Subject: Motorised needle valve for chemical supply cabinets

Hello,

We build wet benches and chemical cabinets for chip makers. Our operators still set the flow of acid and rinse water by hand, at valves they should not have to reach for. We need a small electrically driven needle valve that meters and also shuts off. We would take 3,000 a year and can pay about 600 euros each.

It handles HF, HCl, sulphuric acid and pure water, at up to 10 bar at 20 °C and 3 bar at 130 °C. Nothing metallic, filled or pigmented may touch the liquid. Fully open it should pass 4 l/min of water with 0.7 bar across it. It goes into a straight run of our 1/4 in (6.35 mm) PFA tube, whose ends have a ring groove cut for the fitting.

Each valve gets 24 V DC at no more than 1.5 A, and a 4 to 20 mA signal for the opening. Both come on one M12 A-coded four-pole cordset: 1 supply, 2 signal, 3 ground, 4 signal return. Shut to open should take 5 s or less, up to 20 times an hour. If the power fails, the valve must stay where it is.

The cabinets are at 10 to 40 °C and get splashed, so the drive needs IP54. Without tubes and cable the unit must fit a space 140 mm long, 90 mm wide and 170 mm high. It hangs by its drive housing from a plastic bracket of ours, which carries 0.9 kg.

If a drive fails, our technicians must be able to take it off without opening the line, and then turn the valve by hand.

Regards,
Purchasing, cabinet systems

---

**What the liquid decides**

The liquid path comes first. PP is out at 130 °C. PTFE would bear the acids but can't be injection moulded, so every body would be machined from rod, and the price argues against that at 3,000 a year. PFA bears the liquids and can be moulded. Body, stem, stem stop, packing and ferrules are therefore natural PFA; only nuts and handle are blue.

For flow, 4 l/min through a 4 mm orifice is 66,700 / 12.6 = 5.3 m/s, a velocity head of 0.14 bar. The 0.7 bar allowed is five such heads. A 3 mm orifice would leave 1.6, too few for an entry, a chamber and an exit. I take 4 mm, straight through.

The plug is an 11° half-angle cone that closes both sides of that passage. Three turns of a 2.54 mm lead lift it 7.62 mm, and its tip then stands 3.1 mm above the port axis, 1.1 clear of the orifice. Two stops bound the travel: the cone in its seat, and a collar on the stem under a stop ring in the neck. PFA creeps, so tip, thread and collar have 2.5 mm of room to follow the seat down.

The thread also answers the power failure. At 10 bar the liquid pushes on the 11.5 mm stem with 104 N, which through this lead gives 104 × 2.54 / 2π = 42 N mm. I estimate the packing's drag at 250 N mm. The stem stays put without a brake or a spring.

**A stem that rises under a drive that doesn't**

The drive must turn the stem while it climbs 7.62 mm. I could let the whole drive ride up, but it hangs from the customer's bracket. Instead a coupling on the stem carries two 4 mm cross pins, which slide in slots of the output gear's hollow hub. When the plug first touches its seat, the pins lie 0.2 mm inside the parallel part of the slots; open, they stop 0.6 short of the slot ends.

The technicians need something to grip, so the valve keeps an oval handle, 50.8 mm long. The coupling sits on its crown and turns it through two pins 25 mm apart. Three standoffs join the housing to a PP plate clamped on the valve's neck, above the liquid's path, where I estimate 80 °C at most; two lugs on the body key it against turning. With three nuts and the bracket's screws off, the drive lifts away and the tubes stay closed.

The tubes alone would then hold the valve, and a hard pull could free acid. So the plate has a tongue, 70 mm wide and reaching 50 mm from the stem's axis, which two M4 screws hold to a ledge in the cabinet. It stays on when the drive goes. The ledge is shimmed to the plate, so that it doesn't strain the bracket. A pull of 50 N on the coupling, 70 mm above the plate, gives 3.5 N m; across the standoff holes that is 3,500 / (59.6 × 5² / 6) = 14 MPa, and PP yields near 30 cold. The stem is weaker: at the packing nut, 41 mm below that pull, it sees 50 × 41 / 149 = 14 MPa, about where PFA yields cold. So the pull must be kept lower, and its limit on a hot line worked out.

**How much torque the plastic will take**

I estimate 0.6 N m to shut the valve. The stem's weakest section cold is at its flats, 9 across on 11.5. Taken as an ellipse, less 3% for the screw hole in it, its torsion modulus is 0.97 × π × 5.75 × 4.5² / 2 = 177 mm³, so 1.2 N m gives 6.8 MPa. PFA yields in shear near 8 MPa cold.

A cap of 1.2 N m would thus do for cold lines, but not for hot ones: I estimate that the stem's 11.2 mm thread relief yields near 0.9 N m at 148 °C, a little above the brief's limit. The drive must therefore never exceed 0.8 N m at the stem, which stays under 0.9 even if the packing drags nothing, and a resistor in the motor bridge's current trip sets that, whatever the switches ask. But the trip reads current: if the output seal dragged nothing, the stem would get 0.8 + 0.2 = 1.0 N m. So the resistor must be chosen by the torque measured at the output of a run-in drive. Nor does the trip hold back the spinning rotor, so the motor must creep onto the seat, at a speed still to be worked out. The normal setting is 0.7 N m, between the cap and the 0.6 that shuts the valve.

**Gearing in two layers**

Three turns in 5 s is 36 rpm. A flat brushless motor, 32 × 16 mm, gives 0.025 N m at 8,100 rpm, so the ratio may be 225 at most. With about 0.68 efficiency over four spur stages, 0.8 N m at the stem and about 0.2 for the output seal need at least 59. I choose 132.6.

A planetary gearbox in line with the stem takes about 40 mm; with the motor's 16 and the 13 mm socket for the coupling that is 69, and only 62 remain above the housing's underside. So the train lies flat beside the stem.

All pinions have 15 teeth at module 0.6. The wheels have 39, 45 and 51, and the output gear 75. The clusters alternate, pinion up and pinion down, so the wheels need only two layers. They can't be equal: a wheel shares a layer with the next cluster's pinion, and equal wheels would overlap it by 1.2 mm. Steps of six teeth leave 0.6.

The clusters are pressed and sintered. A hob would need a gap between pinion and wheel, and cut clusters would cost more. I size the train for 2.26 N m, the motor's full current, so that it isn't the weak link: 2,260 / 22.5 = 100 N on the output teeth. The output gear is turned and hobbed from 420 stainless, then hardened and ground, because pins slide in it and a seal runs on it.

**A housing light enough for the bracket**

The housing is 101 × 71.3 × 45 mm. Its skin is about 30,000 mm² at roughly 3 mm, or 90 cm³: 240 g in aluminium and 600 g in zinc. Zinc would take the product from 760 g to about 1.1 kg. Milling from solid would turn 324 cm³ of block into 90 cm³ of housing. So base and lid are die-cast A380, drafted, with 0.5 mm of stock on the machined rims, then coated.

For splashes, the lid's metal lip bears on the base round a 1.5 mm NBR sheet gasket in a 1.15 mm rebate, a 23% squeeze. An O-ring seals the output journal and another the M12 receptacle.

**The remaining pieces**

Most PFA pieces are moulded; the nuts come off unscrewing cores. The stem is turned from rod, being too thick to mould true. The coupling is turned and milled acetal, the plate milled PP, the standoffs bar-turned 303 stainless. The gear plate is laser-cut 3 mm aluminium with reamed seats.

Motor, receptacle, upper bush, dowels, O-rings, screws and tie mounts are bought. Position comes from the motor's own Hall signals, which saves an encoder. Closing until the motor stalls resets the count.

**Assembly**

The stem goes into the body, then stop and packings, ferrules and tube nuts. Plate, panel nut and packing nut follow, and the valve is leak tested. Handle and pinned coupling are drawn onto the stem by one M4 screw.

In the base go seal, bush, gear pins and receptacle, then the gears. The gear plate comes down with motor and pinion already on it, and the receptacle's leads pass through its open notch. Board, plugs, ties and lid follow. The standoffs are screwed in, and the drive is lowered over the coupling and held by three nuts.

**Check against the brief**

- Liquids, no metal, filler or pigment: met; every wetted piece is natural PFA.
- 10 bar at 20 °C: to be tested. The neck's wall at the packing is 1.7 mm and sees 1.0 × 8.5 / 1.7 = 5 MPa. The tube's grip is tighter: 32 N on a 3.4 mm² lip is 9 MPa.
- 3 bar at 130 °C: to be tested.
- 4 l/min at 0.7 bar: to be tested.
- Metering and shut-off: to be tested, with the flow measured at each opening.
- Grooved 1/4 in tube, straight run, and M12 cordset: met; 6.45 mm sockets on one axis take the 6.35 tube, and the A-coded receptacle has its four pins in the brief's order.
- 24 V, 1.5 A: met by calculation; 27 W is 1.1 A.
- 4 to 20 mA signal: to be tested; the board's circuit isn't part of the program.
- 5 s stroke: met by calculation, 3 × 60 × 132.6 / 8,100 = 2.9 s.
- 20 strokes an hour: met for the motor; with the closing strokes that is about two minutes of running. How many strokes the PFA thread, packing and seat last isn't shown and has to be tested.
- Stays put without power: met by calculation, 42 N mm against an estimated 250.
- IP54 and 10 to 40 °C: to be tested.
- Space, 140 × 90 × 170 mm: met; 126.5 long with the receptacle, 88 wide over the plate and its tongue, 153 high.
- 0.9 kg: met, about 760 g; the bracket's M4 screws enter the base's four corner holes from below.
- Drive off without opening the line, valve turned by hand: met only if the customer grants one more fixing point, a ledge for the plate's tongue 81 mm below the housing's underside. Without it the tubes alone hold the valve meanwhile, and a hard pull could free acid. How hard a pull the stem and the tongue bear on a hot line is to be worked out and tested.
- 600 euros: not costed, which must be done before release. Moulded PFA, cast housing, sintered clusters and the missing encoder serve it.

The weak spots are in the hot plastic. The stem's thread relief sees about 0.45 N m at the normal setting and up to 0.8 at the cap, close to the 0.9 at which it yields hot. Whether the valve closes tight at 0.7, and whether a hot stem bears the cap, has to be tested, since both the 0.9 and the friction between motor and stem, with the output seal's 0.2 N m in it, are estimates. The plug may sink an estimated 1.8 mm into a hot seat. The drive pins then stick out of the hub by 1.0 mm, though their centres, where they bear, are still 0.4 inside the parallel slots. The zero moves too, and three turns from it leave 0.7 mm of the orifice covered, so on hot lines the travel is set anew once the seat has settled: for those 1.8 mm to (7.62 + 1.8) / 2.54 = 3.7 turns, which take 3.6 s. The stem thread lies in the liquid and takes longer to flush. The train has about 1° of backlash, so each opening is approached from the open side. PFA's shrinkage in the thick body has to be proved on the first shots.

design.py (build123d, millimetres) builds the pieces and their assembly, and ends with product, the parts list, where each made piece names the folder of its shop programs. Its other words: bodies: what moves as one, the first standing still; joins: how the copies of a body hold; joints: a tree, each at 0 in the pose drawn; after: joints that move first; holds_by: the pair that keeps a setting, or hand, or load; stops: copies that meet at the end of a range; couples: gears, screws, belts and cables; order: each copy with the way it comes from, and how far; show: about six seconds of the product at work; stands: false if it is held, hung or bolted down; mounted: what a wall, door or bench holds; along: threaded on before the wire is fixed; yearly: how many are made in a year; spec: the ratings, loads, sizes and flows of such a product; harnesses: wires and cables with their ends, holds and runs, cut to length; fills: oil, gas, sand, potting or vacuum in a vessel, not drawn. Part 1 of 2:

FILE: design.py
"""Electrically actuated PFA needle valve, 1/4 in."""
from math import acos, cos, degrees, pi, prod, radians, sin, sqrt, tan

from build123d import *


# Valve: heights from the port axis, stem seated
AXIS_Z = 11.2
SHOULDER, FLANGE_D, FLANGE_T = 15.9, 27, 2.6
BOWL_D, BOWL_TOP_D, BOWL_R = 14, 20, 6.5
NECK_D, NECK_PITCH, NECK_TOP = 22, 1.25, 43.5  # takes a 22.2 panel hole
LUG_W, LUG_H, NECK_RELIEF_D, NECK_RELIEF_H = 4.8, 4.5, 20.2, 3.5
ORIFICE, SEAT_D, SEAT_ANGLE, SEAT_TOP, BORE_DRAFT = 4, 7.2, 11, 5, 0.6
LEAD_D, LEAD, TURNS = 14.29, 2.54, 3  # 9/16-10 Acme
OVERTRAVEL = 2.5  # room under tip, thread and collar, into which the plug follows a seat that creeps or wears
GUIDE_D, LEDGE, GLAND_D = 14.6, 35, 17
STEM_D = 11.5
STEM_TIP, STEM_TOP, FLATS, FLATS_L, FLATS_TIGHT = -4.5, 67.5, 9, 13, 0.09
COLLAR_D, COLLAR_H, RELIEF_D, RELIEF_W, STEM_TAP = 14.3, 3, 11.2, 4, 13.5
LIFT = TURNS * LEAD
COLLAR_Z = LEDGE - LIFT - COLLAR_H
SEAT_FLOOR, LEAD_FLOOR, LEAD_TOP = STEM_TIP - OVERTRAVEL, SEAT_TOP + 0.8, COLLAR_Z - OVERTRAVEL
PLUG_TOP = LEAD_FLOOR + OVERTRAVEL
RING_BORE, STOP_FOOT, FUNNEL_D, NOSE_D = 11.8, 1.5, 16, 12.4
PACKING_TOP, FOLLOWER_H, SQUEEZE = 41.2, 5.3, 0.06
TAKE_UP = 1.8  # how far the packing nut, tightened to 0.6 N m, can follow the packing
PACKING_Z = LEDGE + STOP_FOOT + (NOSE_D - RING_BORE) / 2
PACKING_NUT_AF, PACKING_NUT_H, PACKING_NUT_TOP = 25.4, 19, 49.5
PANEL_NUT_AF, PANEL_NUT_H = 27, 6
OPENED, HANDLE_TURN, PACKING_NUT_TURN, PANEL_NUT_TURN = 670, -42, 23, 32

# Ports for 1/4 in (6.35) tube: lengths from the stem's axis
TUBE, SOCKET_D, SOCKET_END = 6.35, 6.45, 11
PORT_D, PORT_PITCH, PORT_END = 12.7, 1.27, 24.5  # 1/2-20
SHANK_D, HEX_AF, HEX_AT, HEX_T = 11.5, 16.5, 12.3, 2.6
MOUTH_D, MOUTH_L, MOUTH_ANGLE, TUBE_NUT_THREAD = 9.6, 3.4, 20, 10.3
FERRULE_AT, FERRULE_D, FRONT_L, BACK_L, LIP_D = 22.4, 10.6, 4.2, 2.4, 6
TUBE_NUT_AF, TUBE_NUT_H, OVER_NUTS = 16, 16, 63.5  # finger tight; the nut is drawn up to the body's hexagon

# Handle: heights from the foot of its hub
HANDLE_L, HANDLE_W, HANDLE_END_R, HANDLE_H, HANDLE_WALL = 50.8, 28, 6, 22.5, 2.2
HUB_D, HUB_SOCKET, SKIRT_Z, SKIRT_FLAT, CREASE_Z, BAND_DRAFT = 19, 14, 6.5, 8, 14.3, 10
CROWN_FLAT, CROWN_SLOPE, GRIP_ANGLES = 11, 14, [21 + 2.6 * k for k in range(6)]
SIDE_R = ((HANDLE_L / 2 - HANDLE_END_R) ** 2 + (HANDLE_W / 2) ** 2 - HANDLE_END_R ** 2) / (HANDLE_W - 2 * HANDLE_END_R)
SIDE_Y = SIDE_R - HANDLE_W / 2

# Coupling: heights from its underside
DISC_D, DISC_H, SPIGOT_D, COUPLING_H = 48.5, 13, 23.3, 28
POCKET_H, POCKET_END_R, WELL_D, WELL_Z, SCREW_HOLE = 2.4, 9, 7.5, 5.5, 4.5
POCKET_R = SIDE_R - (HANDLE_H - POCKET_H - CREASE_Z) * tan(radians(BAND_DRAFT)) + 0.1
DOG_D, DOG_HOLE, DOG_L, DOG_IN, DOG_Z = 4, 3.9, 8, 6, COUPLING_H - 3.5  # the drive pins, which slide in the output
PEG_AT, PEG_L, PEG_IN, PEG_BOSS, PEG_BOSS_Z = 12.5, 16, 7, 7.4, 13  # the handle pins, which turn the handle
PEGS = [(PEG_AT, 0), (-PEG_AT, 0)]
DOG_SEATS = [Location((0, 0, DOG_Z), (0, a, 0)) * Pos(0, 0, SPIGOT_D / 2 - DOG_IN) for a in (90, -90)]

# Mounting kit
PLATE_D, PLATE_T, PANEL_HOLE, PLATE_EDGE, ROD_HOLE, LUG_NOTCH = 76, 5, 22.2, 0.6, 5.2, 14.8
ROD_D, ROD_AT, STUD_UP, STUD_DOWN, STUD_RELIEF_D, STUD_RELIEF_W = 6.35, 23, 7, 6, 3, 1.5
SHANK, SHANK_L, WASHER_T = 5, PLATE_T - 0.04, 0.8  # nut and washer bear on the standoff's shank, which just lets them nip the plate
ROD_HOLES = [(-ROD_AT, -ROD_AT), (-ROD_AT, ROD_AT), (ROD_AT, ROD_AT), (ROD_AT, -ROD_AT)]
RODS = ROD_HOLES[:3]
TONGUE_W, TONGUE_END, TONGUE_R = 70, 50, 6  # screwed to the cabinet, it holds the valve while the drive is off
TONGUE_HOLES = [(-27, 44), (27, 44)]
UNDERSIDE = 108
PLATE_Z = AXIS_Z + SHOULDER
ROD_L = UNDERSIDE - PLATE_Z - PLATE_T

# Housing: heights from its underside, the output's axis at x = y = 0
CASE_L, CASE_W, CASE_H, CASE_R, CASE_X = 101, 71.3, 45, 4, 23
RIM, SEAM_EDGE, DRAFT, CORE_DRAFT = 18.7, 0.3, 1, 2
GASKET_T, REBATE, LID_LIP, GASKET_PLAY = 1.5, 1.15, 1, 0.1  # the lid's lip bears on the base, round the gasket
WALL, FLOOR, ROOF, ROOM_R, STOCK, GASKET_HOLE = 3.2, 3, 2.5, 1.2, 0.5, 4.2
SCREW_IN, CORNER_BOSS, RECESS, RECESS_H = 5.5, 4.7, 16, 7
LID_H = CASE_H - RIM
SEAM_IN = RIM * tan(radians(DRAFT))
END_X = CASE_X + CASE_L / 2
CORNERS = [(CASE_X + i * (CASE_L / 2 - SCREW_IN), j * (CASE_W / 2 - SCREW_IN)) for i, j in ((-1, -1), (1, -1), (1, 1), (-1, 1))]
SPARE_PCD, SPARE_TAP, ROD_TAP, BOSS_D, ROD_BOSS_H = 42, 5, 8, 8, 11.5
PAD_W, PAD_T, PLUG_Y, PLUG_Z = 16.5, 1.5, -19, 9.3
FENCE, FENCE_T = [(57.5, -27.5), (60.2, -15), (71, -9)], 1.6  # a wall between the receptacle's wires and the gears
LABEL_L, LABEL_H, LABEL_T, LABEL_R, LABEL_X = 84, 17.8, 0.2, 0.5, 23.5

# Gear train, 132.6 to 1, greased for life; each wheel is larger than the one before, which must clear its pinion
MODULE, SHIFT, BACKLASH = 0.6, 0.25, 0.05
PINION_Z, FIRST_Z, SECOND_Z, THIRD_Z, OUTPUT_Z = 15, 39, 45, 51, 75
GEAR_Z, PINION_W, WHEEL_W, THRUST_D, THRUST_H, OUTPUT_W = 9.5, 5, 3.5, 6, 0.5, 4.5
CLUSTER_Z, CLUSTER_H = GEAR_Z - THRUST_H, PINION_W + WHEEL_W + 2 * THRUST_H
PIN_D, PIN_L, PIN_Z, CLUSTER_BORE = 3, 18, 3.5, 3.04
JOURNAL_D, HUB_OUT, SOCKET_BORE, SOCKET_TOP, SLOT_W, SLOT_R, SLOT_REACH, SLOT_TOP, LEAD_IN = 32, 1.5, 23.6, 13, 4.1, 1.6, 15.1, 11.5, 0.6
BUSH_D, BUSH_FLANGE, BUSH_T, BUSH_Z, SEAL_Z, SEAL_CORD, LIP_BORE, RING_D = 35.15, 39, 1.5, 3.7, 1.2, 1.8, 32.4, 42
TOP_BORE, TOP_BUSH_D, TOP_FLANGE, TOP_T, TOP_L = 8, 12, 16, 2, 8
PLAY, BUSH_TIGHT, PIN_SEAT, PINION_BORE = 0.05, 0.05, 2.98, 3.985
BUSH_BORE = JOURNAL_D + BUSH_TIGHT  # closes as the bush is pressed in
TRAIN_ANGLES = [-25, -6, 48, 115]  # from the output to each cluster and on to the motor
TRAIN_TEETH = [OUTPUT_Z, THIRD_Z, SECOND_Z, FIRST_Z]
RATIO = prod(TRAIN_TEETH) / PINION_Z ** 4

# Gear plate, motor and board
DECK_T, DECK_IN, DECK_CORNER, NOTCH_X, NOTCH_W = 3, 4.2, 11, 60.5, 8
PIN_HOLES, PIN_MOUTH = [3.02, 3.2, 3.1], 3.8  # the first hole places the plate, the last turns it, the middle one is clear
POST_D, POST_Y, POST_TAP, M3_CLEAR, M3_SINK = 7, 27.5, 7, 3.4, 6.8
BOARD_POSTS = [(x, y) for x in (-10, 12) for y in (-POST_Y, POST_Y)]
DECK_POSTS = [(33, POST_Y), (57, -POST_Y)]
MOTOR_D, MOTOR_H, MOTOR_PILOT, MOTOR_PCD, SHAFT_D, SHAFT_OUT = 32, 16, 12, 22, 4, 7.7
OUTLET_R, OUTLET_Z, OUTLET_PITCH, MOTOR_TURN = 17.5, 12.5, 1.2, 120  # the motor's leads leave toward the free corner of the gear plate
BOARD_X0, BOARD_X1, BOARD_W, BOARD_T, BOARD_CORNER, SPACER_H = -21, 28, 62.8, 1.6, 8, 6
HEADER_X, SUPPLY_Y, MOTOR_Y, HEADER_PITCH = 22.5, -15, 13, 2
DECK_TOP = RIM + DECK_T
BOARD_Z = DECK_TOP + SPACER_H

# M12 x 1 A-coded receptacle, IEC 61076-2-101
PLUG_D, PLUG_OUT, PLUG_CORE = 12, 13.5, 10.4
PLUG_TAIL, PLUG_AF, PLUG_HEX, PLUG_GROOVE, PLUG_CORD, PLUG_PCD = 5.5, 16, 3, 0.95, 1.2, 5

# Wiring: two tie mounts on the gear plate, the first for the receptacle's leads, the second for the motor's
MOUNT_W, MOUNT_H, MOUNT_FOOT, MOUNT_REACH, BRIDGE_W, TIE_SLOT_W, TIE_SLOT_H = 8, 5.8, 2.2, 9, 4, 4, 2
TIES, TIE_WAYS = [(52, PLUG_Y), (38, -7.5)], [180, 135]  # the places of their bridges, and the ways in which the leads run over them
BUNDLE_D, RISER_X, LANE_X = 3, 64.5, 31  # the receptacle's leads rise in the middle of the notch, the motor's between board and motor
ARCH_X, ARCH_Z = HEADER_X + 3.5, CASE_H - ROOF - BUNDLE_D  # both arch into their plugs square to the row of pins, clear of the lid

UP = (Align.CENTER, Align.CENTER, Align.MIN)
DOWN = (Align.CENTER, Align.CENTER, Align.MAX)


def polar(r, angle, about=(0, 0)):
    return about[0] + r * cos(radians(angle)), about[1] + r * sin(radians(angle))


def widened(d, length, angle):
    """The diameter of a cone of that half angle, length further on."""
    return d + 2 * length * tan(radians(angle))


AXES, PHASES = [(0, 0)], [HANDLE_TURN]  # of the output, the three clusters and the motor
for way, teeth in zip(TRAIN_ANGLES, TRAIN_TEETH):
    AXES.append(polar(MODULE * (teeth + PINION_Z) / 2, way, AXES[-1]))
    PHASES.append(way + 180 + (180 - (PHASES[-1] - way) * teeth) / PINION_Z)
PINS, MOTOR_AT = AXES[1:4], AXES[4]
SPARES = [polar(SPARE_PCD / 2, 45 + 90 * k) for k in range(4)]
MOTOR_HOLES = [polar(MOTOR_PCD / 2, 90 + 120 * k) for k in range(3)]
MOTOR_SCREWS = [(MOTOR_AT[0] + x, MOTOR_AT[1] + y) for x, y in MOTOR_HOLES]
MOUNT_SCREWS = [polar(MOUNT_REACH, way, at) for at, way in zip(TIES, TIE_WAYS)]
DECK_SEATS = [((0, 0), TOP_BUSH_D), (MOTOR_AT, MOTOR_PILOT + 0.05)]
CONTACTS = [polar(PLUG_PCD / 2, 135 + 90 * k) for k in range(4)]  # 1 supply, 2 command, 3 ground, 4 command's return; the key lies between 1 and 2


def revolved(*outline):
    """A round body from its outline of (diameter, z)."""
    with BuildPart() as body:
        with BuildSketch(Plane.XZ):
            Polygon(*[(d / 2, z) for d, z in outline], align=None)
        revolve(axis=Axis.Z)
    return body.part


# ---- Valve

def gland_d(z):
    return widened(GLAND_D, z - LEDGE, BORE_DRAFT)


def neck_bore():
    """Seat, stem thread, collar guide, and the gland that holds stop, packing and the follower's nose."""
    seat = [(widened(SEAT_D, z, SEAT_ANGLE), z) for z in (SEAT_FLOOR, SEAT_TOP)]
    return revolved((0, SEAT_FLOOR), *seat, (LEAD_D, LEAD_FLOOR), (LEAD_D, LEAD_TOP), (GUIDE_D, LEAD_TOP), (widened(GUIDE_D, LEDGE - LEAD_TOP, BORE_DRAFT), LEDGE),
                    (GLAND_D, LEDGE), (gland_d(NECK_TOP - 0.5), NECK_TOP - 0.5), (GLAND_D + 0.6, NECK_TOP), (0, NECK_TOP))


def port_bore():
    """Orifice, tube socket and the ferrule's cone, along Z."""
    return revolved((0, 0), (ORIFICE, 0), (widened(ORIFICE, SOCKET_END, BORE_DRAFT), SOCKET_END), (SOCKET_D, SOCKET_END),
                    (widened(SOCKET_D, PORT_END - MOUTH_L - SOCKET_END, BORE_DRAFT), PORT_END - MOUTH_L - 0.6),
                    (widened(MOUTH_D, -MOUTH_L, MOUTH_ANGLE), PORT_END - MOUTH_L), (MOUTH_D, PORT_END), (0, PORT_END))


def port():
    with BuildPart() as part:
        over = HEX_AF / cos(pi / 6) + 0.2
        add(revolved((0, HEX_AT - 0.3), (over, HEX_AT), (over, HEX_AT + HEX_T - 0.3), (0, HEX_AT + HEX_T)))
        with BuildSketch():  # the flats along the mould's draw are ridged by 1 degree
            ridge = HEX_AF / 2 * (1 + tan(pi / 6) * tan(radians(1)))
            Polygon(*[polar(ridge if a % 180 == 0 else HEX_AF / sqrt(3), a) for a in (0, 30, 90, 150, 180, 210, 270, 330)], align=None)
        extrude(amount=PORT_END, mode=Mode.INTERSECT)
        add(revolved((0, 0), (SHANK_D, 0), (SHANK_D, HEX_AT + 1), (PORT_D, HEX_AT + 1), (PORT_D, PORT_END - 0.7), (PORT_D - 1.4, PORT_END), (0, PORT_END)))
    return part.part


def make_valve_body():
    with BuildPart() as body:
        under = SHOULDER - FLANGE_T
        add(revolved((0, -AXIS_Z), (BOWL_D, -AXIS_Z), (BOWL_TOP_D, under - 0.4), (FLANGE_D, under), (FLANGE_D, SHOULDER - 0.04), (NECK_RELIEF_D, SHOULDER),
                     (NECK_RELIEF_D, SHOULDER + NECK_RELIEF_H), (NECK_D, SHOULDER + NECK_RELIEF_H + 0.3), (NECK_D, NECK_TOP - 0.8), (NECK_D - 1.6, NECK_TOP), (0, NECK_TOP)))
        fillet(body.edges().filter_by(GeomType.CIRCLE).sort_by(Axis.Z)[0], BOWL_R)
        with Locations((0, 0, SHOULDER - 1)):  # two lugs key the body to the plate
            Box(FLANGE_D - 0.6, LUG_W, LUG_H + 1, align=UP)
        with Locations(Rot(0, 90, 0), Rot(0, -90, 0)):
            add(port())
            add(port_bore(), mode=Mode.SUBTRACT)
        add(neck_bore(), mode=Mode.SUBTRACT)
    return body.part


def stem_outline():
    """From the tip upward: plug, thread, relief, collar, shank."""
    plug = [(widened(SEAT_D, z, SEAT_ANGLE), z) for z in (STEM_TIP, PLUG_TOP)]
    return [*plug, (LEAD_D, PLUG_TOP + 1.2), (LEAD_D, COLLAR_Z - RELIEF_W), (RELIEF_D, COLLAR_Z - RELIEF_W), (RELIEF_D, COLLAR_Z),
            (COLLAR_D, COLLAR_Z), (COLLAR_D, COLLAR_Z + COLLAR_H), (STEM_D, COLLAR_Z + COLLAR_H), (STEM_D, STEM_TOP - 0.6), (STEM_D - 1.2, STEM_TOP)]


def make_stem():
    with BuildPart() as stem:
        add(revolved((0, STEM_TIP), *stem_outline(), (0, STEM_TOP)))
        with Locations((0, 0, STEM_TOP)):
            Cylinder(2, STEM_TAP, align=DOWN, mode=Mode.SUBTRACT)  # M4
            with GridLocations(0, FLATS + 4, 1, 2):
                Box(STEM_D, 4, FLATS_L, align=DOWN, mode=Mode.SUBTRACT)
    return stem.part


def make_stem_stop():
    """The packing sits in its funnel and clamps it on the ledge; the collar's thrust can only wedge the packing tighter."""
    high = STOP_FOOT + (FUNNEL_D - RING_BORE) / 2
    return revolved((RING_BORE, 0), (GLAND_D - 0.15, 0), (GLAND_D - 0.05, high), (FUNNEL_D, high), (RING_BORE, STOP_FOOT))


def make_lower_packing():
    """Shut in between stem, neck, stop and follower."""
    high, cone = PACKING_TOP - PACKING_Z, (GLAND_D + 2 * SQUEEZE - NOSE_D) / 2
    band = [(gland_d(PACKING_Z + z) + SQUEEZE, z) for z in (cone, high)]
    return revolved((STEM_D - SQUEEZE, 0), (NOSE_D, 0), *band, (STEM_D + 2.4, high), (STEM_D - SQUEEZE, high - 1.2))


def make_upper_packing():
    """The follower: it enters the neck, and its nose spreads the lower packing against the bore."""
    return revolved((RING_BORE, -0.7), (STEM_D + 1, -0.7), (STEM_D + 2.4, 0), (GLAND_D, 0), (GLAND_D + 0.1, FOLLOWER_H), (RING_BORE + 0.12, FOLLOWER_H))


def nut_body(af, high, crown):
    """A drafted hexagon with its corners chamfered, under a round crown of that height."""
    with BuildPart() as nut:
        with BuildSketch():
            RegularPolygon(af / 2, 6, major_radius=False)
        extrude(amount=high, taper=0.6)
        top = [(af - 0.7, high - crown), (af - 0.9, high - 0.8), (af - 2.5, high)] if crown else [(af - 0.6, high)]
        add(revolved((0, 0), (af * 1.2, 0), (af * 1.2, high - crown - af * 0.07), *top, (0, high)), mode=Mode.INTERSECT)
    return nut.part


def packing_nut_bore():
    thread, roof = (PACKING_NUT_H - PACKING_NUT_TOP + z for z in (NECK_TOP + TAKE_UP, PACKING_TOP + FOLLOWER_H))
    return revolved((0, 0), (NECK_D, 0), (NECK_D, thread), (GLAND_D + 0.6, thread), (GLAND_D + 0.4, roof), (STEM_D + 0.5, roof),
                    (STEM_D + 0.4, PACKING_NUT_H), (0, PACKING_NUT_H))


def tube_nut_bore():
    roof = TUBE_NUT_H - OVER_NUTS / 2 + FERRULE_AT + FRONT_L + BACK_L
    return revolved((0, 0), (PORT_D, 0), (PORT_D, TUBE_NUT_THREAD), (FERRULE_D + 0.5, TUBE_NUT_THREAD), (FERRULE_D + 0.3, roof), (TUBE + 0.45, roof),
                    (TUBE + 0.35, TUBE_NUT_H), (0, TUBE_NUT_H))


def make_packing_nut():
    with BuildPart() as nut:
        add(nut_body(PACKING_NUT_AF, PACKING_NUT_H, 3))
        add(packing_nut_bore(), mode=Mode.SUBTRACT)
    return nut.part


def make_panel_nut():
    with BuildPart() as nut:
        add(nut_body(PANEL_NUT_AF, PANEL_NUT_H, 0))
        Cylinder(NECK_D / 2, PANEL_NUT_H, align=UP, mode=Mode.SUBTRACT)
    return nut.part


def make_tube_nut():
    with BuildPart() as nut:
        add(nut_body(TUBE_NUT_AF, TUBE_NUT_H, 3.5))
        add(tube_nut_bore(), mode=Mode.SUBTRACT)
    return nut.part


def make_front_ferrule():
    nose = widened(MOUTH_D, FERRULE_AT - PORT_END, MOUTH_ANGLE)
    cone = (FERRULE_D - nose) / 2 / tan(radians(MOUTH_ANGLE))
    return revolved((SOCKET_D, 0), (nose, 0), (FERRULE_D, cone), (FERRULE_D, FRONT_L), (SOCKET_D + 0.1, FRONT_L))


def make_back_ferrule():
    """Its lip clicks into the groove that is cut round the tube."""
    return revolved((LIP_D, 0), (FERRULE_D, 0), (FERRULE_D, BACK_L), (SOCKET_D + 0.3, BACK_L), (LIP_D, 0.6))


def oval(side_r, end_r):
    """Four tangent arcs; the long ones share their centres with the handle's sides."""
    end_x = sqrt((side_r - end_r) ** 2 - SIDE_Y ** 2)
    x, y = end_x * side_r / (side_r - end_r), SIDE_Y * end_r / (side_r - end_r)
    with BuildSketch() as sketch:
        with BuildLine():
            for s in (1, -1):
                ThreePointArc((s * x, s * y), (0, s * (side_r - SIDE_Y)), (-s * x, s * y))
                ThreePointArc((s * x, -s * y), (s * (end_x + end_r), 0), (s * x, s * y))
        make_face()
    return sketch.sketch


def handle_shell(inset):
    """The handle's outside, or the room that lies inset within it, down to z = 0."""
    with BuildPart() as shell:
        with BuildSketch(Plane.XY.offset(CREASE_Z)) as crease:
            add(oval(SIDE_R - inset, HANDLE_END_R - inset))
        extrude(amount=HANDLE_H - CREASE_Z, taper=BAND_DRAFT)
        with BuildSketch():
            flare = CREASE_Z * tan(radians(DRAFT))
            add(oval(SIDE_R - inset + flare, HANDLE_END_R - inset + flare))
        extrude(amount=CREASE_Z, taper=DRAFT)
        with BuildSketch(Plane.XZ):
            top, drop = HANDLE_H - inset, (HANDLE_L - CROWN_FLAT) * tan(radians(CROWN_SLOPE))
            Polygon((-HANDLE_L, 0), (HANDLE_L, 0), (HANDLE_L, top - drop), (CROWN_FLAT, top), (-CROWN_FLAT, top), (-HANDLE_L, top - drop), align=None)
        extrude(amount=HANDLE_W, both=True, mode=Mode.INTERSECT)
    return shell.part


def under_skirt(reach=HANDLE_L):
    """All that lies under the skirt's edge, which rises toward both tips."""
    with BuildPart() as under:
        with BuildSketch(Plane.XZ):
            half = [(SKIRT_FLAT, SKIRT_Z), (HANDLE_L / 2 + 1, CREASE_Z - 0.2), (reach, CREASE_Z - 0.2), (reach, -reach)]
            Polygon(*half[::-1], *[(-x, z) for x, z in half], align=None)
        extrude(amount=reach, both=True)
    return under.part


def handle_socket():
    with BuildPart() as socket:
        add(revolved((0, 0), (STEM_D + 0.45, 0), (STEM_D + 0.15, HUB_SOCKET), (0, HUB_SOCKET)))
        step, flat = HUB_SOCKET - FLATS_L + 0.5, FLATS - FLATS_TIGHT
        with BuildSketch(Plane.YZ):  # the screw draws the stem's flats tight into these
            Polygon((widened(flat, HUB_SOCKET - step, 0.55) / 2, step), (STEM_D, step), (STEM_D, HUB_SOCKET), (flat / 2, HUB_SOCKET), align=None)
            mirror(about=Plane.YZ)
        extrude(amount=STEM_D, both=True, mode=Mode.SUBTRACT)
    return socket.part


def handle_moulding():
    """With cored leads for the pin holes."""
    with BuildPart() as handle:
        add(handle_shell(0))
        add(handle_shell(HANDLE_WALL), mode=Mode.SUBTRACT)
        add(under_skirt(), mode=Mode.SUBTRACT)
        grips = [Location((0, -s * SIDE_Y, CREASE_Z + 0.6), (0, 0, s * 90 + t * a)) * Pos(SIDE_R, 0, 0) * Rot(0, -BAND_DRAFT, 0)
                 for s in (1, -1) for t in (1, -1) for a in GRIP_ANGLES]
        with Locations(*grips):
            Cylinder(0.5, HANDLE_H - CREASE_Z, align=UP, mode=Mode.SUBTRACT)
        add(revolved((0, 0), (HUB_D - 0.8, 0), (HUB_D, 0.4), (widened(HUB_D, HANDLE_H - 1, 0.6), HANDLE_H - 1), (0, HANDLE_H - 1)))
        with BuildSketch(Plane.XY.offset(HANDLE_H - HANDLE_WALL)):
            SlotCenterToCenter(2 * PEG_AT, PEG_BOSS)
        extrude(amount=PEG_BOSS_Z + HANDLE_WALL - HANDLE_H, taper=DRAFT)
        with Locations(*[(x, y, PEG_BOSS_Z) for x, y in PEGS]):
            Cone(1.5, 1.7, HANDLE_H - PEG_BOSS_Z, align=UP, mode=Mode.SUBTRACT)
        add(handle_socket(), mode=Mode.SUBTRACT)
        add(revolved((0, HUB_SOCKET), (SCREW_HOLE, HUB_SOCKET), (SCREW_HOLE, HUB_SOCKET + 2.5), (14, HUB_SOCKET + 2.5), (14.4, HANDLE_H), (0, HANDLE_H)), mode=Mode.SUBTRACT)
    return handle.part


def make_handle():
    with BuildPart() as handle:
        add(handle_moulding())
        with Locations(*PEGS):
            Hole(DOG_HOLE / 2)
    return handle.part


# ---- Mounting kit

def coupling_outline():
    return [(DISC_D - 1, 0), (DISC_D, 0.5), (DISC_D, DISC_H - 0.5), (DISC_D - 1, DISC_H), (SPIGOT_D, DISC_H), (SPIGOT_D, COUPLING_H - 0.8), (SPIGOT_D - 1.6, COUPLING_H)]


def make_coupling():
    with BuildPart() as coupling:
        add(revolved((SCREW_HOLE, 0), *coupling_outline(), (WELL_D, COUPLING_H), (WELL_D, WELL_Z), (SCREW_HOLE, WELL_Z)))
        with BuildSketch():
            add(oval(POCKET_R, POCKET_END_R))
        extrude(amount=POCKET_H, mode=Mode.SUBTRACT)
        with Locations(*DOG_SEATS):  # all four pins bottom in blind holes
            Cylinder(DOG_HOLE / 2, DOG_L, align=UP, mode=Mode.SUBTRACT)
        with Locations(*PEGS):
            Cylinder(DOG_HOLE / 2, POCKET_H + PEG_IN, align=UP, mode=Mode.SUBTRACT)
    return coupling.part


def make_mounting_plate():
    """It stands on the dead end of the neck, and stays under 95 C with the liquid at 148 and the room at 70."""
    with BuildPart() as plate:
        Cylinder(PLATE_D / 2, PLATE_T, align=UP)
        chamfer(plate.edges().filter_by(GeomType.CIRCLE), PLATE_EDGE)
        with BuildSketch():
            with Locations((0, TONGUE_END / 2)):
                RectangleRounded(TONGUE_W, TONGUE_END, TONGUE_R)
        extrude(amount=PLATE_T)
        with BuildSketch():
            Circle(PANEL_HOLE / 2)
            RectangleRounded(2 * LUG_NOTCH, LUG_W + 0.1, 1.5)  # for the body's lugs
            with Locations(*ROD_HOLES, *TONGUE_HOLES):
                Circle(ROD_HOLE / 2)
        extrude(amount=PLATE_T, mode=Mode.SUBTRACT)
    return plate.part


def stud(length):
    """An M4 end with its relief: (diameter, distance from the shoulder)."""
    return [(STUD_RELIEF_D, 0), (STUD_RELIEF_D, STUD_RELIEF_W), (4, STUD_RELIEF_W), (4, length - 0.5), (3, length), (0, length)]


def make_standoff():
    return revolved(*[(d, -SHANK_L - s) for d, s in stud(STUD_DOWN)[::-1]], (SHANK, -SHANK_L), (SHANK, 0), (ROD_D, 0), (ROD_D, ROD_L),
                    *[(d, ROD_L + s) for d, s in stud(STUD_UP)])


# ---- Housing

def outside(inset):
    with BuildSketch() as sketch:
        with Locations((CASE_X, 0)):
            RectangleRounded(CASE_L - 2 * inset, CASE_W - 2 * inset, CASE_R - inset)
    return sketch.sketch


def inside(posts=()):
    """The room at the seam, between the walls, the corner bosses and any posts."""
    with BuildSketch() as sketch:
        with Locations((CASE_X, 0)):
            Rectangle(CASE_L - 2 * (SEAM_IN + WALL), CASE_W - 2 * (SEAM_IN + WALL))
            with GridLocations(CASE_L, CASE_W, 2, 2):
                RectangleRounded(2 * (SCREW_IN + CORNER_BOSS), 2 * (SCREW_IN + CORNER_BOSS), CORNER_BOSS, mode=Mode.SUBTRACT)
        for x, y in posts:
            with Locations((x, y * CASE_W / 2 / POST_Y)):
                SlotCenterToCenter(CASE_W - 2 * POST_Y, POST_D, rotation=90, mode=Mode.SUBTRACT)
        fillet([v for v in sketch.vertices() if abs(v.X - CASE_X) > CASE_L / 2 - SEAM_IN - WALL - 0.01 or abs(v.Y) > CASE_W / 2 - SEAM_IN - WALL - 0.01], ROOM_R)
    return sketch.sketch


def cored_lead():
    return revolved((0, 0), (3.1, 0), (2.5, ROD_TAP), (0, ROD_TAP))


def base_casting():
    """As cast, with stock on the rim, the bosses, the output bore and the pad."""
    with BuildPart() as base:
        extrude(outside(0), amount=RIM + STOCK, taper=DRAFT)
        with BuildSketch(Plane.YZ.offset(END_X - 1)):
            with Locations((PLUG_Y, PLUG_Z)):
                Circle(PAD_W / 2)
            with Locations((PLUG_Y, 0)):
                Trapezoid(PAD_W + 0.6, PLUG_Z, 88, align=(Align.CENTER, Align.MIN))
        extrude(amount=1 + PAD_T + STOCK + 0.1)
        split(bisect_by=Plane.YZ.offset(END_X + PAD_T + STOCK).rotated((0, -DRAFT, 0)), keep=Keep.BOTTOM)
        with BuildSketch(Plane.XY.offset(RIM + STOCK)):
            add(inside(BOARD_POSTS + DECK_POSTS))
        extrude(amount=FLOOR - RIM - STOCK, taper=CORE_DRAFT, mode=Mode.SUBTRACT)
        with BuildSketch(Plane.XY.offset(RIM + STOCK)):
            with BuildLine():
                FilletPolyline(*FENCE, radius=3)
                offset(amount=FENCE_T / 2)
            make_face()
        extrude(amount=FLOOR - RIM - STOCK, dir=(0, 0, 1), taper=-CORE_DRAFT)
        ring_h = GEAR_Z - BUSH_T + STOCK
        for places, d, high in (([(0, 0)], RING_D, ring_h), (SPARES, BOSS_D, ring_h), (PINS, BOSS_D - 1, CLUSTER_Z + STOCK), (RODS, BOSS_D - 0.5, ROD_BOSS_H)):
            with Locations(*[(x, y, FLOOR) for x, y in places]):
                Cone(widened(d, high - FLOOR, 3) / 2, d / 2, high - FLOOR, align=UP)
        fillet([e for e in base.edges() if abs(e.bounding_box().max.Z - FLOOR) < 0.01 and e.bounding_box().size.Z < 0.01], 0.6)
        add(revolved((0, 0), (LIP_BORE - 1, 0), (LIP_BORE - 0.8, SEAL_Z + STOCK), (BUSH_D - 1.4, SEAL_Z + STOCK), (BUSH_D - 0.7, ring_h), (0, ring_h)), mode=Mode.SUBTRACT)
        with Locations(*CORNERS, *RODS):  # cored leads for the tap drill
            add(cored_lead(), mode=Mode.SUBTRACT)
        with Locations(*[Location((x, y, RIM + STOCK), (180, 0, 0)) for x, y in CORNERS]):
            add(cored_lead(), mode=Mode.SUBTRACT)
    return base.part


def make_base():
    with BuildPart() as base:
        add(base_casting())
        split(bisect_by=Plane.XY.offset(RIM), keep=Keep.BOTTOM)
        split(bisect_by=Plane.YZ.offset(END_X + PAD_T), keep=Keep.BOTTOM)
        with Locations(*[(x, y, CLUSTER_Z) for x, y in PINS]):
            Cylinder(BOSS_D / 2, 1, align=UP, mode=Mode.SUBTRACT)
            Cylinder(PIN_SEAT / 2, CLUSTER_Z - PIN_Z + 0.5, align=DOWN, mode=Mode.SUBTRACT)
        seat = GEAR_Z - BUSH_T
        add(revolved((0, 0), (LIP_BORE, 0), (LIP_BORE, SEAL_Z), (BUSH_D, SEAL_Z), (BUSH_D, seat), (BUSH_FLANGE + 1, seat), (BUSH_FLANGE + 1, seat + 1), (0, seat + 1)), mode=Mode.SUBTRACT)
        for places, depth in ((CORNERS, RIM), (RODS, ROD_TAP), (SPARES, SPARE_TAP)):  # M4
            with Locations(*places):
                Cylinder(2, depth, align=UP, mode=Mode.SUBTRACT)
        with Locations(*[(x, y, RIM) for x, y in BOARD_POSTS + DECK_POSTS]):  # M3
            Cylinder(1.5, POST_TAP, align=DOWN, mode=Mode.SUBTRACT)
        with Locations(Location((END_X + PAD_T, PLUG_Y, PLUG_Z), (0, 90, 0))):  # M12 x 1
            Cylinder(PLUG_D / 2, PLUG_TAIL, align=DOWN, mode=Mode.SUBTRACT)
    return base.part


def octagon(x0, x1, width, corner):
    with BuildSketch() as sketch:
        with Locations(((x0 + x1) / 2, 0)):
            Rectangle(x1 - x0, width)
        chamfer(sketch.vertices(), corner)
    return sketch.sketch


def lid_room():
    with BuildPart() as room:
        step = LID_H - RECESS_H - FLOOR
        with BuildSketch(Plane.XY.offset(STOCK)):
            add(inside())
        extrude(amount=-step - STOCK, taper=CORE_DRAFT - 0.5)
        mirror(about=Plane.XY, mode=Mode.REPLACE)
        with BuildSketch(Plane.XY.offset(step)) as upper:  # within the corner recesses
            inset = SEAM_IN + WALL + (step + STOCK) * tan(radians(CORE_DRAFT - 0.5))
            add(octagon(END_X - CASE_L + inset, END_X - inset, CASE_W - 2 * inset, RECESS - 3))
            fillet(upper.vertices(), 3)
        extrude(amount=LID_H - ROOF - step, taper=CORE_DRAFT + 1)
        fillet(room.faces().sort_by(Axis.Z)[-1].edges(), 1.2)
        with Locations(*[(x, y, -STOCK) for x, y in CORNERS]):
            Cone(5.4 / 2, 4.4 / 2, LID_H - RECESS_H + STOCK, align=UP)
    return room.part


def lid_casting():
    """As cast, with stock on the rim."""
    with BuildPart() as lid:
        with BuildSketch(Plane.XY.offset(-STOCK)):
            add(outside(SEAM_IN))
        extrude(amount=LID_H - RECESS_H + STOCK, taper=DRAFT)
        with BuildSketch(Plane.XY.offset(LID_H - RECESS_H)) as top:
            inset = SEAM_IN + (LID_H - RECESS_H + STOCK) * tan(radians(DRAFT))
            add(octagon(END_X - CASE_L + inset, END_X - inset, CASE_W - 2 * inset, RECESS - inset))
            fillet(top.vertices(), 2)
        extrude(amount=RECESS_H, taper=CORE_DRAFT)
        fillet(lid.faces().sort_by(Axis.Z)[-1].edges(), 1.2)
        add(lid_room(), mode=Mode.SUBTRACT)
    return lid.part


def make_lid():
    with BuildPart() as lid:
        add(lid_casting())
        split(bisect_by=Plane.XY, keep=Keep.TOP)
        chamfer(lid.faces().sort_by(Axis.Z)[0].outer_wire().edges(), SEAM_EDGE)
        extrude(outside(SEAM_IN + LID_LIP), amount=REBATE, mode=Mode.SUBTRACT)
    return lid.part


def make_lid_gasket():
    with BuildPart() as gasket:
        with BuildSketch():
            add(outside(SEAM_IN + LID_LIP + GASKET_PLAY))
            add(inside(), mode=Mode.SUBTRACT)
            with Locations(*CORNERS):
                Circle(GASKET_HOLE / 2, mode=Mode.SUBTRACT)
        extrude(amount=GASKET_T)
    return gasket.part


def make_label():
    with BuildPart() as label:
        with BuildSketch():
            RectangleRounded(LABEL_L, LABEL_H, LABEL_R)
        extrude(amount=LABEL_T)
    return label.part


# ---- Drive

def tip_d(teeth, shift):
    return MODULE * (teeth + 2 + 2 * shift)


def gear(teeth, shift):
    """Involute teeth of 20 degrees, one on +X."""
    alpha, tip = radians(20), tip_d(teeth, shift) / 2
    root, base = tip - 2.25 * MODULE, MODULE * teeth / 2 * cos(alpha)

    def half(r):
        roll = acos(min(base / r, 1))
        return degrees((pi / 2 + 2 * shift * tan(alpha) - BACKLASH / MODULE) / teeth + tan(alpha) - alpha - tan(roll) + roll)

    radii = [root + (tip - root) * k / 4 for k in range(5)]
    with BuildSketch() as sketch:
        with BuildLine():
            for at in (360 * k / teeth for k in range(teeth)):
                for side in (-1, 1):
                    Spline(*[polar(r, at + side * half(r)) for r in radii])
                CenterArc((0, 0), tip, at - half(tip), 2 * half(tip))
                CenterArc((0, 0), root, at + half(root), 360 / teeth - 2 * half(root))
        make_face()
    return sketch.sketch


def hub_outline(stock=0):
    """From below: lower journal, thrust collar, upper journal."""
    lower, upper, top, thrust = JOURNAL_D - PLAY + stock, TOP_BORE - PLAY + stock, GEAR_Z + OUTPUT_W, RIM - TOP_T - 0.2
    return [(lower - 0.6, -HUB_OUT), (lower, 1 - HUB_OUT), (lower, top), (TOP_FLANGE, top), (TOP_FLANGE, thrust), (upper, thrust),
            (upper, thrust + TOP_L - 0.5), (upper - 1, thrust + TOP_L)]


def make_output_gear():
    with BuildPart() as output:
        with BuildSketch(Plane.XY.offset(GEAR_Z)):
            add(gear(OUTPUT_Z, -SHIFT))
        extrude(amount=OUTPUT_W)
        add(revolved((0, -HUB_OUT), *hub_outline(), (0, hub_outline()[-1][1])))
        with Locations((0, 0, -HUB_OUT)):
            Cylinder(SOCKET_BORE / 2, SOCKET_TOP + HUB_OUT, align=UP, mode=Mode.SUBTRACT)
        with BuildSketch(Plane.XY.offset(-HUB_OUT)):  # two slots in which the coupling's pins slide
            RectangleRounded(2 * SLOT_REACH, SLOT_W, SLOT_R)
        extrude(amount=SLOT_TOP + HUB_OUT, mode=Mode.SUBTRACT)
        with BuildSketch(Plane.XY.offset(-HUB_OUT)):  # flared mouths of slots and socket
            SlotOverall(2 * SLOT_REACH - 0.2, SLOT_W + 2 * LEAD_IN)
        extrude(amount=2 * LEAD_IN, taper=45, mode=Mode.SUBTRACT)
        with Locations((0, 0, -HUB_OUT)):
            Cone(SOCKET_BORE / 2 + LEAD_IN, SOCKET_BORE / 2, LEAD_IN, align=UP, mode=Mode.SUBTRACT)
    return output.part


def cluster_gear(teeth, bore=CLUSTER_BORE):
    with BuildPart() as cluster:
        Cone(THRUST_D / 2 - 0.1, THRUST_D / 2, THRUST_H, align=UP)
        with BuildSketch(Plane.XY.offset(THRUST_H)):
            add(gear(teeth, -SHIFT))
        extrude(amount=WHEEL_W)
        with BuildSketch(Plane.XY.offset(THRUST_H + WHEEL_W)):
            add(gear(PINION_Z, SHIFT))
        extrude(amount=PINION_W)
        with Locations((0, 0, CLUSTER_H)):
            Cone(THRUST_D / 2, THRUST_D / 2 - 0.1, THRUST_H, align=DOWN)
        Hole(bore / 2)
    return cluster.part


def make_first_gear():
    return cluster_gear(FIRST_Z)


def make_second_gear():
    return cluster_gear(SECOND_Z)


def make_third_gear():
    return cluster_gear(THIRD_Z)


def make_motor_pinion():
    """It is pressed on with the shaft's rear end on the anvil, so that the motor's bearings carry nothing."""
    with BuildPart() as pinion:
        with BuildSketch():
            add(gear(PINION_Z, SHIFT))
            Circle(PINION_BORE / 2, mode=Mode.SUBTRACT)
        extrude(amount=PINION_W)
    return pinion.part


def flanged_bush(bore, d, flange, thick, length):
    """The flange stands on z = 0."""
    foot = thick - length
    return revolved((bore, foot), (d - 0.6, foot), (d, foot + 0.5), (d, 0), (flange, 0), (flange, thick), (bore + 1, thick), (bore, thick - 0.5))


def make_output_bush():
    return flanged_bush(BUSH_BORE, BUSH_D + BUSH_TIGHT, BUSH_FLANGE, BUSH_T, GEAR_Z - BUSH_Z)


def deck_outline():
    with BuildSketch() as sketch:
        add(octagon(END_X - CASE_L + DECK_IN, END_X - DECK_IN, CASE_W - 2 * DECK_IN, DECK_CORNER))
        with Locations((NOTCH_X, PLUG_Y)):  # for the receptacle's wires
            Rectangle(CASE_L, NOTCH_W, align=(Align.MIN, Align.CENTER), mode=Mode.SUBTRACT)
        fillet(sketch.vertices(), 1.5)
    return sketch.sketch


def make_gear_plate():
    with BuildPart() as plate:
        extrude(deck_outline(), amount=DECK_T)
        for at, d in DECK_SEATS:
            with Locations(at):
                Hole(d / 2)
        for (x, y), d in zip(PINS, PIN_HOLES):
            with Locations(Location((x, y, 0), (180, 0, 0))):
                CounterSinkHole(d / 2, PIN_MOUTH / 2, DECK_T, 90)
        with Locations(*BOARD_POSTS, *DECK_POSTS):
            Hole(M3_CLEAR / 2)
        with Locations(*MOUNT_SCREWS):  # M3; the screws end within the plate, clear of the gears
            Hole(1.5)
        with Locations(*[Location((x, y, 0), (180, 0, 0)) for x, y in MOTOR_SCREWS]):
            CounterSinkHole(M3_CLEAR / 2, M3_SINK / 2, DECK_T, 90)
    return plate.part


def make_control_board():
    with BuildPart() as board:
        extrude(octagon(BOARD_X0, BOARD_X1, BOARD_W, BOARD_CORNER), amount=BOARD_T)
        with Locations(*BOARD_POSTS):
            Hole(3.2 / 2)
    return board.part


# ---- Bought parts

def make_motor():
    with BuildPart() as motor:
        Cylinder(MOTOR_D / 2, MOTOR_H, align=UP)
        fillet(motor.faces().sort_by(Axis.Z)[-1].edges(), 1.5)
        Cylinder(MOTOR_PILOT / 2, 2, align=DOWN)
        with Locations((-OUTLET_R, 0, OUTLET_Z)):  # lead outlet
            Box(7, 9 * OUTLET_PITCH, 3, align=(Align.MIN, Align.CENTER, Align.CENTER))
        with Locations(*MOTOR_HOLES):
            Cylinder(1.5, 4, align=UP, mode=Mode.SUBTRACT)
        Hole(SHAFT_D / 2 + 0.03)
    return motor.part


def make_motor_shaft():
    return revolved((0, -SHAFT_OUT), (SHAFT_D - 0.4, -SHAFT_OUT), (SHAFT_D, 0.3 - SHAFT_OUT), (SHAFT_D, MOTOR_H), (0, MOTOR_H))


def receptacle_core():
    return revolved((0, -PLUG_TAIL), (PLUG_CORE, -PLUG_TAIL), (PLUG_CORE, 0), (PLUG_CORE - 1.5, 1.5), (PLUG_CORE, 3), (PLUG_CORE, PLUG_OUT), (0, PLUG_OUT))


def make_receptacle_insert():
    with BuildPart() as insert:
        add(receptacle_core())
        with BuildSketch(Plane.XY.offset(PLUG_OUT)):
            Circle(8.4 / 2)
            with Locations((-8.4 / 2, 0)):  # coding key
                Rectangle(1.4, 1.2, mode=Mode.SUBTRACT)
        extrude(amount=-9, mode=Mode.SUBTRACT)
        with Locations(*CONTACTS):
            Hole(0.5)
    return insert.part


def make_receptacle_shell():
    with BuildPart() as shell:
        add(hexagon(PLUG_AF, PLUG_HEX))
        Cylinder(PLUG_AF / 2 - 0.5, PLUG_GROOVE, align=UP, mode=Mode.SUBTRACT)
        crests = [(PLUG_D - k % 2, PLUG_OUT - 1 - (13 - k) / 2) for k in range(14)]  # for the cable's coupling nut
        add(revolved((0, -PLUG_TAIL), (PLUG_D, -PLUG_TAIL), *crests, (0, PLUG_OUT - 1)))
        add(receptacle_core(), mode=Mode.SUBTRACT)
    return shell.part


def make_receptacle_pin():
    """Its lead is potted into the back of the insert."""
    return revolved((0, -PLUG_TAIL), (1, -PLUG_TAIL), (1, PLUG_OUT - 3), (0, PLUG_OUT - 3))


def make_tie_mount():
    """The leads run along X over its bridge, and the tie passes under it."""
    with BuildPart() as mount:
        with BuildSketch():
            with Locations((MOUNT_REACH / 2, 0)):
                RectangleRounded(MOUNT_REACH + MOUNT_W, MOUNT_W, 1.5)
            with Locations((MOUNT_REACH, 0)):
                Circle(M3_CLEAR / 2, mode=Mode.SUBTRACT)
        extrude(amount=MOUNT_FOOT)
        Box(MOUNT_W, BRIDGE_W, MOUNT_H, align=UP)
        fillet(mount.faces().sort_by(Axis.Z)[-1].edges(), 0.8)
        with Locations((0, 0, MOUNT_FOOT)):
            Box(TIE_SLOT_W, MOUNT_W, TIE_SLOT_H, align=UP, mode=Mode.SUBTRACT)
    return mount.part


def cap_screw(d, length, head, key):
    with BuildPart() as screw:
        add(revolved((0, -length), (0.8 * d, -length), (d, 0.1 * d - length), (d, 0), (head, 0), (head, 0.9 * d), (head - 0.2 * d, d), (0, d)))
        with BuildSketch(Plane.XY.offset(d)):
            RegularPolygon(key / 2, 6, major_radius=False)
        extrude(amount=-0.55 * d, mode=Mode.SUBTRACT)
    return screw.part


def make_motor_screw():
    with BuildPart() as screw:
        add(revolved((0, -6), (3, -6), (3, -1.86), (6.72, 0), (0, 0)))
        with BuildSketch():
            RegularPolygon(1, 6, major_radius=False)
        extrude(amount=-1.3, mode=Mode.SUBTRACT)
    return screw.part


def hexagon(af, high):
    with BuildPart() as bar:
        with BuildSketch():
            RegularPolygon(af / 2, 6, major_radius=False)
        extrude(amount=high)
        add(revolved((0, 0), (af - 0.1, 0), (1.2 * af, 0.07 * af), (1.2 * af, high - 0.07 * af), (af - 0.1, high), (0, high)), mode=Mode.INTERSECT)
    return bar.part


def make_standoff_nut():
    with BuildPart() as nut:
        add(hexagon(7, 3.2))
        Hole(2)
    return nut.part


def make_board_spacer():
    with BuildPart() as spacer:
        add(hexagon(5.5, SPACER_H))
        Cylinder(1.5, 8, align=DOWN)
        with Locations((0, 0, SPACER_H)):
            Hole(1.5, 4.5)
    return spacer.part


def ring(bore, d, high):
    return revolved((bore, 0), (d, 0), (d, high), (bore, high))


def dowel(d, length):
    return revolved((0, 0), (d - 0.3, 0), (d, 0.5), (d, length - 0.3), (d - 0.3, length), (0, length))

# ---- Places
RISE = OPENED / 360 * LEAD
HANDLE_Z = STEM_TOP - HUB_SOCKET
COUPLING_Z = HANDLE_Z + HANDLE_H - POCKET_H
VALVE, CASE = Pos(0, 0, AXIS_Z), Pos(0, 0, UNDERSIDE)
STEM = Pos(0, 0, AXIS_Z + RISE) * Rot(0, 0, HANDLE_TURN)
PORTS = [VALVE * Rot(0, -90, 0), VALVE * Rot(0, 90, 0)]
PLUG = CASE * Pos(END_X + PAD_T, PLUG_Y, PLUG_Z) * Rot(0, 90, 0)
FLIP = Rot(180, 0, 0)

if __name__ == "__main__":
    tube_nut, screw_m3, washer = make_tube_nut(), cap_screw(3, 8, 5.5, 2.5), ring(4.1, 7, 1.2)
    gear_at = [CASE * Pos(*at) * Rot(0, 0, turn) for at, turn in zip(AXES, PHASES)]
    assembly = Compound(children=[
        VALVE * make_valve_body(),  # Valve body-1
        STEM * make_stem(),  # Stem-1
        VALVE * Pos(0, 0, LEDGE) * make_stem_stop(),  # Stem stop-1
        VALVE * Pos(0, 0, PACKING_Z) * make_lower_packing(),  # Lower packing-1
        VALVE * Pos(0, 0, PACKING_TOP) * make_upper_packing(),  # Upper packing-1
        VALVE * Pos(0, 0, PACKING_NUT_TOP - PACKING_NUT_H) * Rot(0, 0, PACKING_NUT_TURN) * make_packing_nut(),  # Packing nut-1
        Pos(0, 0, PLATE_Z + PLATE_T) * Rot(0, 0, PANEL_NUT_TURN) * make_panel_nut(),  # Panel nut-1
        *[at * Pos(0, 0, FERRULE_AT) * make_front_ferrule() for at in PORTS],  # Front ferrule
        *[at * Pos(0, 0, FERRULE_AT + FRONT_L) * make_back_ferrule() for at in PORTS],  # Back ferrule
        *[at * Pos(0, 0, OVER_NUTS / 2 - TUBE_NUT_H) * Rot(0, 0, turn) * tube_nut for at, turn in zip(PORTS, (30, 0))],  # Tube nut
        STEM * Pos(0, 0, HANDLE_Z) * make_handle(),  # Handle-1
        STEM * Pos(0, 0, COUPLING_Z) * make_coupling(),  # Coupling-1
        STEM * Pos(0, 0, COUPLING_Z + WELL_Z) * washer,  # Lock washer-1
        STEM * Pos(0, 0, COUPLING_Z + WELL_Z + 1.2) * cap_screw(4, 25, 7, 3),  # Handle screw-1
        *[STEM * Pos(0, 0, COUPLING_Z) * seat * dowel(DOG_D, DOG_L) for seat in DOG_SEATS],  # Drive pin
        *[STEM * Pos(x, y, COUPLING_Z + POCKET_H + PEG_IN) * FLIP * dowel(DOG_D, PEG_L) for x, y in PEGS],  # Handle pin
        Pos(0, 0, PLATE_Z) * make_mounting_plate(),  # Mounting plate-1
        *[Pos(x, y, PLATE_Z + PLATE_T) * make_standoff() for x, y in RODS],  # Standoff
        *[Pos(x, y, PLATE_Z - WASHER_T) * ring(4.3, 9, WASHER_T) for x, y in RODS],  # Standoff washer
        *[Pos(x, y, PLATE_Z - WASHER_T - 3.2) * make_standoff_nut() for x, y in RODS],  # Standoff nut
        CASE * make_base(),  # Base-1
        CASE * Pos(0, 0, (SEAL_Z + BUSH_Z) / 2) * Torus((JOURNAL_D + SEAL_CORD) / 2, SEAL_CORD / 2),  # Output seal-1
        CASE * Pos(0, 0, GEAR_Z - BUSH_T) * make_output_bush(),  # Output bush-1
        gear_at[0] * make_output_gear(),  # Output gear-1
        *[CASE * Pos(x, y, PIN_Z) * dowel(PIN_D, PIN_L) for x, y in PINS],  # Gear pin
        gear_at[1] * Pos(0, 0, CLUSTER_Z + CLUSTER_H) * FLIP * make_third_gear(),  # Third gear-1
        gear_at[2] * Pos(0, 0, CLUSTER_Z) * make_second_gear(),  # Second gear-1
        gear_at[3] * Pos(0, 0, CLUSTER_Z + CLUSTER_H) * FLIP * make_first_gear(),  # First gear-1
        gear_at[4] * Pos(0, 0, DECK_TOP - SHAFT_OUT) * make_motor_pinion(),  # Motor pinion-1
        gear_at[4] * Pos(0, 0, DECK_TOP) * make_motor_shaft(),  # Motor shaft-1
        CASE * Pos(*MOTOR_AT, DECK_TOP) * Rot(0, 0, MOTOR_TURN) * make_motor(),  # Motor-1
        *[CASE * Pos(x, y, RIM + 0.04) * FLIP * make_motor_screw() for x, y in MOTOR_SCREWS],  # Motor screw
        CASE * Pos(0, 0, RIM) * make_gear_plate(),  # Gear plate-1
        CASE * Pos(0, 0, RIM) * FLIP * flanged_bush(TOP_BORE, TOP_BUSH_D, TOP_FLANGE, TOP_T, TOP_L),  # Upper bush-1
        *[CASE * Pos(*at, DECK_TOP) * Rot(0, 0, way) * make_tie_mount() for at, way in zip(TIES, TIE_WAYS)],  # Tie mount
        *[CASE * Pos(x, y, DECK_TOP + MOUNT_FOOT) * cap_screw(3, 5, 5.5, 2.5) for x, y in MOUNT_SCREWS],  # Mount screw
        *[CASE * Pos(x, y, DECK_TOP) * screw_m3 for x, y in DECK_POSTS],  # Plate screw
        *[CASE * Pos(x, y, DECK_TOP) * make_board_spacer() for x, y in BOARD_POSTS],  # Board spacer
        CASE * Pos(0, 0, BOARD_Z) * make_control_board(),  # Control board-1
        *[CASE * Pos(x, y, BOARD_Z + BOARD_T) * cap_screw(3, 5, 5.5, 2.5) for x, y in BOARD_POSTS],  # Board screw
        PLUG * Rot(0, 0, 30) * make_receptacle_shell(),  # Receptacle shell-1
        PLUG * Pos(0, 0, PLUG_GROOVE / 2) * Torus((PLUG_D + PLUG_CORD) / 2, PLUG_CORD / 2),  # Receptacle seal-1
        PLUG * make_receptacle_insert(),  # Receptacle insert-1
        *[PLUG * Pos(x, y) * make_receptacle_pin() for x, y in CONTACTS],  # Receptacle pin
        CASE * Pos(0, 0, RIM + (REBATE - GASKET_T) / 2) * make_lid_gasket(),  # Lid gasket-1
        CASE * Pos(0, 0, RIM) * make_lid(),  # Lid-1
        *[CASE * Pos(x, y, CASE_H - RECESS_H) * washer for x, y in CORNERS],  # Lock washer
        *[CASE * Pos(x, y, CASE_H - RECESS_H + 1.2) * cap_screw(4, 30, 7, 3) for x, y in CORNERS],  # Lid screw
        CASE * Pos(LABEL_X, -CASE_W / 2, 0) * Rot(90 - DRAFT, 0, 0) * Pos(0, RIM / 2) * make_label(),  # Label-1
    ])


def thread(male, d, pitch, start, end):
    """Ends given as one number lie on the piece's Z axis."""
    start, end = (p if isinstance(p, tuple) else (0, 0, p) for p in (start, end))
    return {"male": male, "d": d, "pitch": pitch, "from": start, "to": end}


def made(name, material, finish, threads=()):
    return {name: {"folder": name.lower().replace(" ", "_"), "material": material, "finish": finish, "threads": list(threads)}}


def copies(name, count):
    return [f"{name}-{k + 1}" for k in range(count)]


def put(names, way, travel):
    return {"put": names if isinstance(names, list) else [names], "from": way, "travel": travel}


def in_case(x, y, z):
    return [x, y, UNDERSIDE + z]


def tie(k):
    return {"tie": f"Tie mount-{k + 1}", "at": in_case(*TIES[k], DECK_TOP + MOUNT_H + BUNDLE_D / 2), "along": [*polar(1, TIE_WAYS[k]), 0], "after": "Board screw-4"}


def header_pins(y, count):
    return [(HEADER_X, y + (k - (count - 1) / 2) * HEADER_PITCH) for k in range(count)]
